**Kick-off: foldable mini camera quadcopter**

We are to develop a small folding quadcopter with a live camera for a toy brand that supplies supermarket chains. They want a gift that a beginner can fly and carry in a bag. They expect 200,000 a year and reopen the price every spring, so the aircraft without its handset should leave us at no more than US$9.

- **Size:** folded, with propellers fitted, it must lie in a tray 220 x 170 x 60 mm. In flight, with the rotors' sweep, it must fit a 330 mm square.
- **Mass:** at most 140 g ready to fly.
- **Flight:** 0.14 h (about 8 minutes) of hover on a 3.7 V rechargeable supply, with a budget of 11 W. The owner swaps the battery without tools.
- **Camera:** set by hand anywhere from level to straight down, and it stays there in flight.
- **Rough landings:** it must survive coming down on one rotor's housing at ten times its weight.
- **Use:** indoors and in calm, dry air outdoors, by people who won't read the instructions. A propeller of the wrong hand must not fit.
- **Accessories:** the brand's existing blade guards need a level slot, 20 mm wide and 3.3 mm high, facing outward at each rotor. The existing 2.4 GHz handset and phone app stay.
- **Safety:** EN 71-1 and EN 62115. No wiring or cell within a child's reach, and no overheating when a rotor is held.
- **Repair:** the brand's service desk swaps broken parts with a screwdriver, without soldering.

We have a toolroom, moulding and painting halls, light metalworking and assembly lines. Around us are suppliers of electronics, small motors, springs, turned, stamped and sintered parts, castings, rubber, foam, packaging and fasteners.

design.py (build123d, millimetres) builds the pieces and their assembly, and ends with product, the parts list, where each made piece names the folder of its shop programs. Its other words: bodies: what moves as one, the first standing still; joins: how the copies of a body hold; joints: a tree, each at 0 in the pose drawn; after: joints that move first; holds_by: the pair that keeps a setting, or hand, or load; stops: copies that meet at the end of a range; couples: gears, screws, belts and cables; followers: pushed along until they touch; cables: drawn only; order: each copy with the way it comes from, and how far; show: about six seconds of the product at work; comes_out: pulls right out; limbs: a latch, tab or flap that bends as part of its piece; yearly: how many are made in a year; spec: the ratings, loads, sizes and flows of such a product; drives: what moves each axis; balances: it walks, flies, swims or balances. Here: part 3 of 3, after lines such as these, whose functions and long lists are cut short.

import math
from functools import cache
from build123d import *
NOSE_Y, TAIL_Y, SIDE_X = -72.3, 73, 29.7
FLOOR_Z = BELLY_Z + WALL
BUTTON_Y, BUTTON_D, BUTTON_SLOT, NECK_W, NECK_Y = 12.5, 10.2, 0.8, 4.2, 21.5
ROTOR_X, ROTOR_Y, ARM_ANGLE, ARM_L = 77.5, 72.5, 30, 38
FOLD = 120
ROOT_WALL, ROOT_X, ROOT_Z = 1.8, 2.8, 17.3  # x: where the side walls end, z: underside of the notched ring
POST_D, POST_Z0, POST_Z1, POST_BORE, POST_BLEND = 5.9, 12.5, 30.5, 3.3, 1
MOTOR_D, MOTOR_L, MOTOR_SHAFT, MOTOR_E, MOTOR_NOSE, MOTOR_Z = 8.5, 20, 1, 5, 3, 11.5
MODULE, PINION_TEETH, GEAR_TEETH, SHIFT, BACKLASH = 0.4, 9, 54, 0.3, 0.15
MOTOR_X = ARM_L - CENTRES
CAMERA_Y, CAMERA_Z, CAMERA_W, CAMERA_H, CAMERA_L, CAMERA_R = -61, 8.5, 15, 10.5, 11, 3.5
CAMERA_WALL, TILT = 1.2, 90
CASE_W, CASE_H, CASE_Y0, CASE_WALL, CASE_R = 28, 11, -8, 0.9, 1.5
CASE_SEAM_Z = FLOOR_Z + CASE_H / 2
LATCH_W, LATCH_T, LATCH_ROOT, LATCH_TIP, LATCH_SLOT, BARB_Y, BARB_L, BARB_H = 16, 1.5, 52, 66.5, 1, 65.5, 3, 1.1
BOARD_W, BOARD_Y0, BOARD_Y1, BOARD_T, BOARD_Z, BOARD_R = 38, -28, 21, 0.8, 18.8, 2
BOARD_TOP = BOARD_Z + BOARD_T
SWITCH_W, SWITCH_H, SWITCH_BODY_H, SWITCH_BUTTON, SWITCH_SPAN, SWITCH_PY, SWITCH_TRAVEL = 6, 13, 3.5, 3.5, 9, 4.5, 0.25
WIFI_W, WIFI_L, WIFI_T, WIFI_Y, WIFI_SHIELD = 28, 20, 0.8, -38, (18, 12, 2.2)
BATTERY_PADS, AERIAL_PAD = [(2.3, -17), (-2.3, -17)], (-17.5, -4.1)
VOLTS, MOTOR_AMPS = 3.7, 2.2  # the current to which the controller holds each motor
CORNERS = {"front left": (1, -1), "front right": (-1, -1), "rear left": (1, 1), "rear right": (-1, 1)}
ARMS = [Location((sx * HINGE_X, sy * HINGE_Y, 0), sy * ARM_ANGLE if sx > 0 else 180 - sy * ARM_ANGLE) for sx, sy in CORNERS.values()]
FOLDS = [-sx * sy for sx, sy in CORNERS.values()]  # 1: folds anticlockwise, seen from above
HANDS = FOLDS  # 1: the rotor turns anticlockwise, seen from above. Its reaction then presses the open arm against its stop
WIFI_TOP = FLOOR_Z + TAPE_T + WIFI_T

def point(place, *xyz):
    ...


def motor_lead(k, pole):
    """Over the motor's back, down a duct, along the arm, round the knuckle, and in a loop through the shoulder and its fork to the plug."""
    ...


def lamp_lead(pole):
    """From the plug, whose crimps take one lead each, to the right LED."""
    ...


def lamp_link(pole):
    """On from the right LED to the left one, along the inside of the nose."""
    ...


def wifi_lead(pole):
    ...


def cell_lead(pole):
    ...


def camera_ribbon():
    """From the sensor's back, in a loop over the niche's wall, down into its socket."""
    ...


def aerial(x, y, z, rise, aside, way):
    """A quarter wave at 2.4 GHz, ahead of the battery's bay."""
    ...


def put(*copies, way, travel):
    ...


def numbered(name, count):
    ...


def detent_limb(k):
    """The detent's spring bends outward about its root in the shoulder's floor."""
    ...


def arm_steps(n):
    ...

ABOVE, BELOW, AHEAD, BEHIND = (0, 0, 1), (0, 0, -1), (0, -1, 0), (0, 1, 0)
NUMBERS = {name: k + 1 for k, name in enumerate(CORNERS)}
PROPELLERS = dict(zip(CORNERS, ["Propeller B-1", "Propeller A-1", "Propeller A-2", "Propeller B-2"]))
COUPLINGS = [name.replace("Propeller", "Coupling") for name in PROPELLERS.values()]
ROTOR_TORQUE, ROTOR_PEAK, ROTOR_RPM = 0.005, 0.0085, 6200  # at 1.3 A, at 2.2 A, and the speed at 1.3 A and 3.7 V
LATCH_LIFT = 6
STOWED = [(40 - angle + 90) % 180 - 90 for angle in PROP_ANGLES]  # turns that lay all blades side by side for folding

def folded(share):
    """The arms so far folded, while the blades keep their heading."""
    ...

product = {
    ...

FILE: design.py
    "bodies": {
        "frame": ["Bottom shell-1", "Top shell-1"],
        **{f"{name} arm": [f"{piece}-{n}" for piece in ("Arm", "Arm cover", "Arm screw", "Gear cover", "Motor can")]
           + [f"{piece}-{2 * n - k}" for piece in ("Bush", "Cover screw") for k in (1, 0)] for name, n in NUMBERS.items()},
        **{f"{name} rotor": [PROPELLERS[name], COUPLINGS[n - 1], *[f"{piece}-{n}" for piece in ("Rotor shaft", "Main gear", "Propeller screw")]] for name, n in NUMBERS.items()},
        **{f"{name} motor": [f"Motor shaft-{n}", f"Pinion-{n}"] for name, n in NUMBERS.items()},
        "camera": ["Camera front-1", "Camera back-1", "Camera module-1", "Camera pad-1", *numbered("Friction ring", 2)],
        "battery": ["Battery tray-1", "Battery lid-1", "Battery plug-1", "Battery cell-1", "Foam tape-2"],
        "switch": ["Switch button-1"],
    },
    "joins": [
        ["Tail trim-1", "Top shell-1", "glue"],
        *[[led, "Lamp lens-1", "glue"] for led in numbered("LED", 2)],
        *[[f"{inner}-{n}", f"{outer}-{n}", "press"] for n in NUMBERS.values()
          for inner, outer in (("Motor can", "Arm"), ("Motor shaft", "Pinion"), ("Rotor shaft", "Main gear"))],
        *[[f"Rotor shaft-{n}", COUPLINGS[n - 1], "press"] for n in NUMBERS.values()],
        *[[f"Bush-{2 * n - k}", f"Arm-{n}", "press"] for n in NUMBERS.values() for k in (1, 0)],
        ["Camera back-1", "Camera front-1", "glue"],
        *[["Camera pad-1", other, "glue"] for other in ("Camera back-1", "Camera module-1")],
        ["Battery lid-1", "Battery tray-1", "glue"],
        *[["Foam tape-1", other, "glue"] for other in ("Bottom shell-1", "WiFi module-1")],
        *[["Foam tape-2", other, "glue"] for other in ("Battery tray-1", "Battery cell-1")],
        ["Ribbon socket-1", "WiFi module-1", "solder"],
        # The foam sticks to the board round the barometer and yields over it, but is drawn as a full block
        ["Barometer foam-1", "Flight board-1", "glue"],
        *[[part, "Flight board-1", "solder"] for part in (*numbered("Motor socket", 4), "Lamp socket-1", "WiFi socket-1", "Battery socket-1", "Switch body-1")],
        # The plugs hold by their friction locks, and pull out by hand
        *[[f"{kind} plug-{n}", f"{kind} socket-{n}", "press"] for kind, count in (("Motor", 4), ("Lamp", 1), ("WiFi", 1)) for n in range(1, count + 1)],
    ],
    "joints": [
        *[{"name": f"{name} fold", "type": "hinge", "on": "frame", "moves": f"{name} arm", "at": list(point(arm, 0, 0, ROOT_Z)), "axis": [0, 0, fold], "range": [0, FOLD],
           "holds_by": [f"Arm-{n}", "Bottom shell-1"]} for (name, n), arm, fold in zip(NUMBERS.items(), ARMS, FOLDS)],
        *[{"name": f"{name} rotor", "type": "hinge", "on": f"{name} arm", "moves": f"{name} rotor", "at": list(point(arm, ARM_L, 0, POST_Z1)), "axis": [0, 0, hand]}
          for name, arm, hand in zip(CORNERS, ARMS, HANDS)],
        *[{"name": f"{name} motor", "type": "hinge", "on": f"{name} arm", "moves": f"{name} motor", "at": list(point(arm, MOTOR_X, 0, MOTOR_Z)), "axis": [0, 0, hand]}
          for name, arm, hand in zip(CORNERS, ARMS, HANDS)],
        {"name": "camera tilt", "type": "hinge", "on": "frame", "moves": "camera", "at": [0, CAMERA_Y, CAMERA_Z], "axis": [1, 0, 0], "range": [0, TILT],
         "holds_by": ["Friction ring-1", "Bottom shell-1"]},
        {"name": "battery", "type": "slide", "on": "frame", "moves": "battery", "at": [0, TAIL_Y, CASE_SEAM_Z], "axis": [0, 1, 0], "range": [0, TAIL_Y - CASE_Y0],
         "comes_out": True, "after": {"battery latch": LATCH_LIFT}, "holds_by": ["Battery tray-1", "Bottom shell-1"]},
        {"name": "switch", "type": "slide", "on": "frame", "moves": "switch", "at": [0, BUTTON_Y, BOARD_TOP + SWITCH_H], "axis": [0, 0, -1], "range": [0, SWITCH_TRAVEL]},
    ],
    "limbs": [
        *[detent_limb(k) for k in range(len(CORNERS))],
        {"name": "battery latch", "of": "Battery tray-1", "box": [[-LATCH_W / 2 - 0.2, LATCH_ROOT + 0.5, -CASE_H / 2 - 2], [LATCH_W / 2 + 0.2, LATCH_TIP + 0.2, -CASE_H / 2 + 2]],
         "at": [0, LATCH_ROOT, FLOOR_Z + LATCH_T / 2], "axis": [1, 0, 0], "range": [0, LATCH_LIFT]},
    ],
    "followers": [
        *[{"joint": f"{name} detent", "between": [f"{name} detent", f"Arm-{n}"], "toward": -1} for name, n in NUMBERS.items()],
    ],
    "stops": [
        *[{"joint": f"{name} fold", "at": at, "between": [f"Arm-{n}", "Bottom shell-1"]} for name, n in NUMBERS.items() for at in (0, FOLD)],
        {"joint": "camera tilt", "at": 0, "between": ["Camera front-1", "Lamp lens-1"]},
        {"joint": "camera tilt", "at": TILT, "between": ["Camera back-1", "Lamp lens-1"]},
        {"joint": "battery", "at": 0, "between": ["Battery tray-1", "Bottom shell-1"]},
    ],
    "couples": [{"follows": f"{name} motor", "drive": f"{name} rotor", "ratio": -GEAR_TEETH / PINION_TEETH, "between": [f"Pinion-{n}", f"Main gear-{n}"]} for name, n in NUMBERS.items()],
    "drives": [{"joint": f"{name} rotor", "by": [f"Motor can-{n}", f"Motor shaft-{n}"], "rated": ROTOR_TORQUE, "peak": ROTOR_PEAK, "speed": 6 * ROTOR_RPM} for name, n in NUMBERS.items()],
    # VBAT, 3.7 V from the cell (12 A) through its protection board, the battery plug (10 A) and the socket's legs at J1: 3.6 A in hover at 120 g, 9.2 A at most.
    #   Motors, each 1.0 A in hover, 1.6 A at full throttle and 2.2 A at its limit: low-side MOSFETs Q1 to Q4 (5 A, 20 A in pulses),
    #   sockets J2 to J5 (3.5 A), two 0.8 mm leads through each hinge.
    #   A standing motor of 0.54 ohm would draw up to 6.8 A. Each has a shunt of 50 milliohm (0.5 W) under its MOSFET, which U1 reads every millisecond:
    #   it shortens the pulses to hold 2.2 A, and stops all four motors when one has stayed at that limit for half a second.
    #   Lamps, 2 x 10 mA: MOSFET Q5, socket J6, one pair of leads to the right LED and on to the left. WiFi module, 0.3 A: high-side MOSFET Q6, socket J7 with the serial line.
    #   The WiFi module feeds the camera through its ribbon socket.
    # +3V0, 60 mA from regulator U5 behind Q6, which the power button switches on and the controller U1 holds on through Q7:
    #   inertial sensor U2 and barometer U3 on I2C, receiver U4 on SPI with its wire aerial.
    # There are no brakes or encoders. The firmware stops the motors; their gates are pulled low when the logic is off.
    "cables": [
        *[motor_lead(k, pole) for k in range(len(CORNERS)) for pole in (0, 1)],
        *[lead(pole) for lead in (lamp_lead, lamp_link) for pole in (0, 1)],
        *[wifi_lead(pole) for pole in range(4)],
        cell_lead(0), cell_lead(1), camera_ribbon(),
        aerial(*AERIAL_PAD, BOARD_Z, -3, -5, -1), aerial(WIFI_W / 2 - 2, WIFI_Y - WIFI_L / 2 + 2, WIFI_TOP, 3, 0, 1),
    ],
    "order": [
        # Leads are laid and the ribbon is plugged as their parts go in, and nothing is soldered inside the shell; they have no steps of their own
        *[step for n in NUMBERS.values() for step in arm_steps(n)],
        {"group": "camera", "steps": [{"put": ["Camera back-1"]}, *[put(part, way=AHEAD, travel=12) for part in ("Camera pad-1", "Camera module-1", "Camera front-1")],
                                      put("Friction ring-1", way=(1, 0, 0), travel=6), put("Friction ring-2", way=(-1, 0, 0), travel=6)]},
        {"group": "lamps", "steps": [{"put": ["Lamp lens-1"]}, put(*numbered("LED", 2), way=ABOVE, travel=8)]},
        {"group": "board", "steps": [{"put": ["Flight board-1"]}, put(*numbered("Motor socket", 4), "Lamp socket-1", "WiFi socket-1", way=ABOVE, travel=8),
                                     put("Switch body-1", "Switch button-1", way=ABOVE, travel=8), put("Battery socket-1", way=BELOW, travel=8), put("Barometer foam-1", way=ABOVE, travel=8)]},
        {"group": "wifi", "steps": [{"put": ["WiFi module-1"]}, put("Ribbon socket-1", way=ABOVE, travel=8)]},
        {"group": "top", "steps": [{"put": ["Top shell-1"]}, put("Tail trim-1", way=ABOVE, travel=14)]},
        {"group": "battery", "steps": [{"put": ["Battery tray-1"]}, put("Foam tape-2", way=ABOVE, travel=10), put("Battery cell-1", way=ABOVE, travel=10),
                                       put("Battery plug-1", way=ABOVE, travel=8), put("Battery lid-1", way=ABOVE, travel=10)]},
        {"put": ["Bottom shell-1"]},
        *[put(part, way=ABOVE, travel=25) for part in ("Foam tape-1", "@wifi", "@camera", "@lamps", "@board")],
        put(*numbered("Board screw", 4), way=ABOVE, travel=12),
        *[put(f"@arm {n}", way=ABOVE, travel=20) for n in NUMBERS.values()],
        put("Motor plug-1", "Motor plug-2", "Lamp plug-1", "WiFi plug-1", way=AHEAD, travel=8),
        put("Motor plug-3", "Motor plug-4", way=BEHIND, travel=8),
        put("@top", way=ABOVE, travel=45),
        put(*numbered("Hinge screw", 4), *numbered("Shell screw", 4), way=BELOW, travel=25),
        put(*PROPELLERS.values(), way=ABOVE, travel=16),
        put(*numbered("Propeller screw", 4), way=ABOVE, travel=10),
        put("@battery", way=BEHIND, travel=85),
    ],
    "show": [
        {"move": folded(0), "seconds": 0.5},
        {"move": folded(1), "seconds": 1.2},
        {"move": folded(0), "seconds": 1.2},
        {"move": {"camera tilt": 60}, "light": True, "seconds": 0.7},
        {"move": {f"{name} rotor": 1800 + hand * turn for name, hand, turn in zip(CORNERS, HANDS, STOWED)} | {"camera tilt": 10}, "seconds": 3, "steady": True},
    ],
    "spec": {"grams": 120, "volts": VOLTS, "watts": 11, "run_hours": 0.14, "rpm": ROTOR_RPM,  # watts: the brief's budget
             # a landing on one pod, at ten times the weight
             "loads": [{"on": "Arm-1", "newtons": 12, "way": [0, 0, 1], "at": [ROTOR_X, -ROTOR_Y, POST_Z0]}]},
}
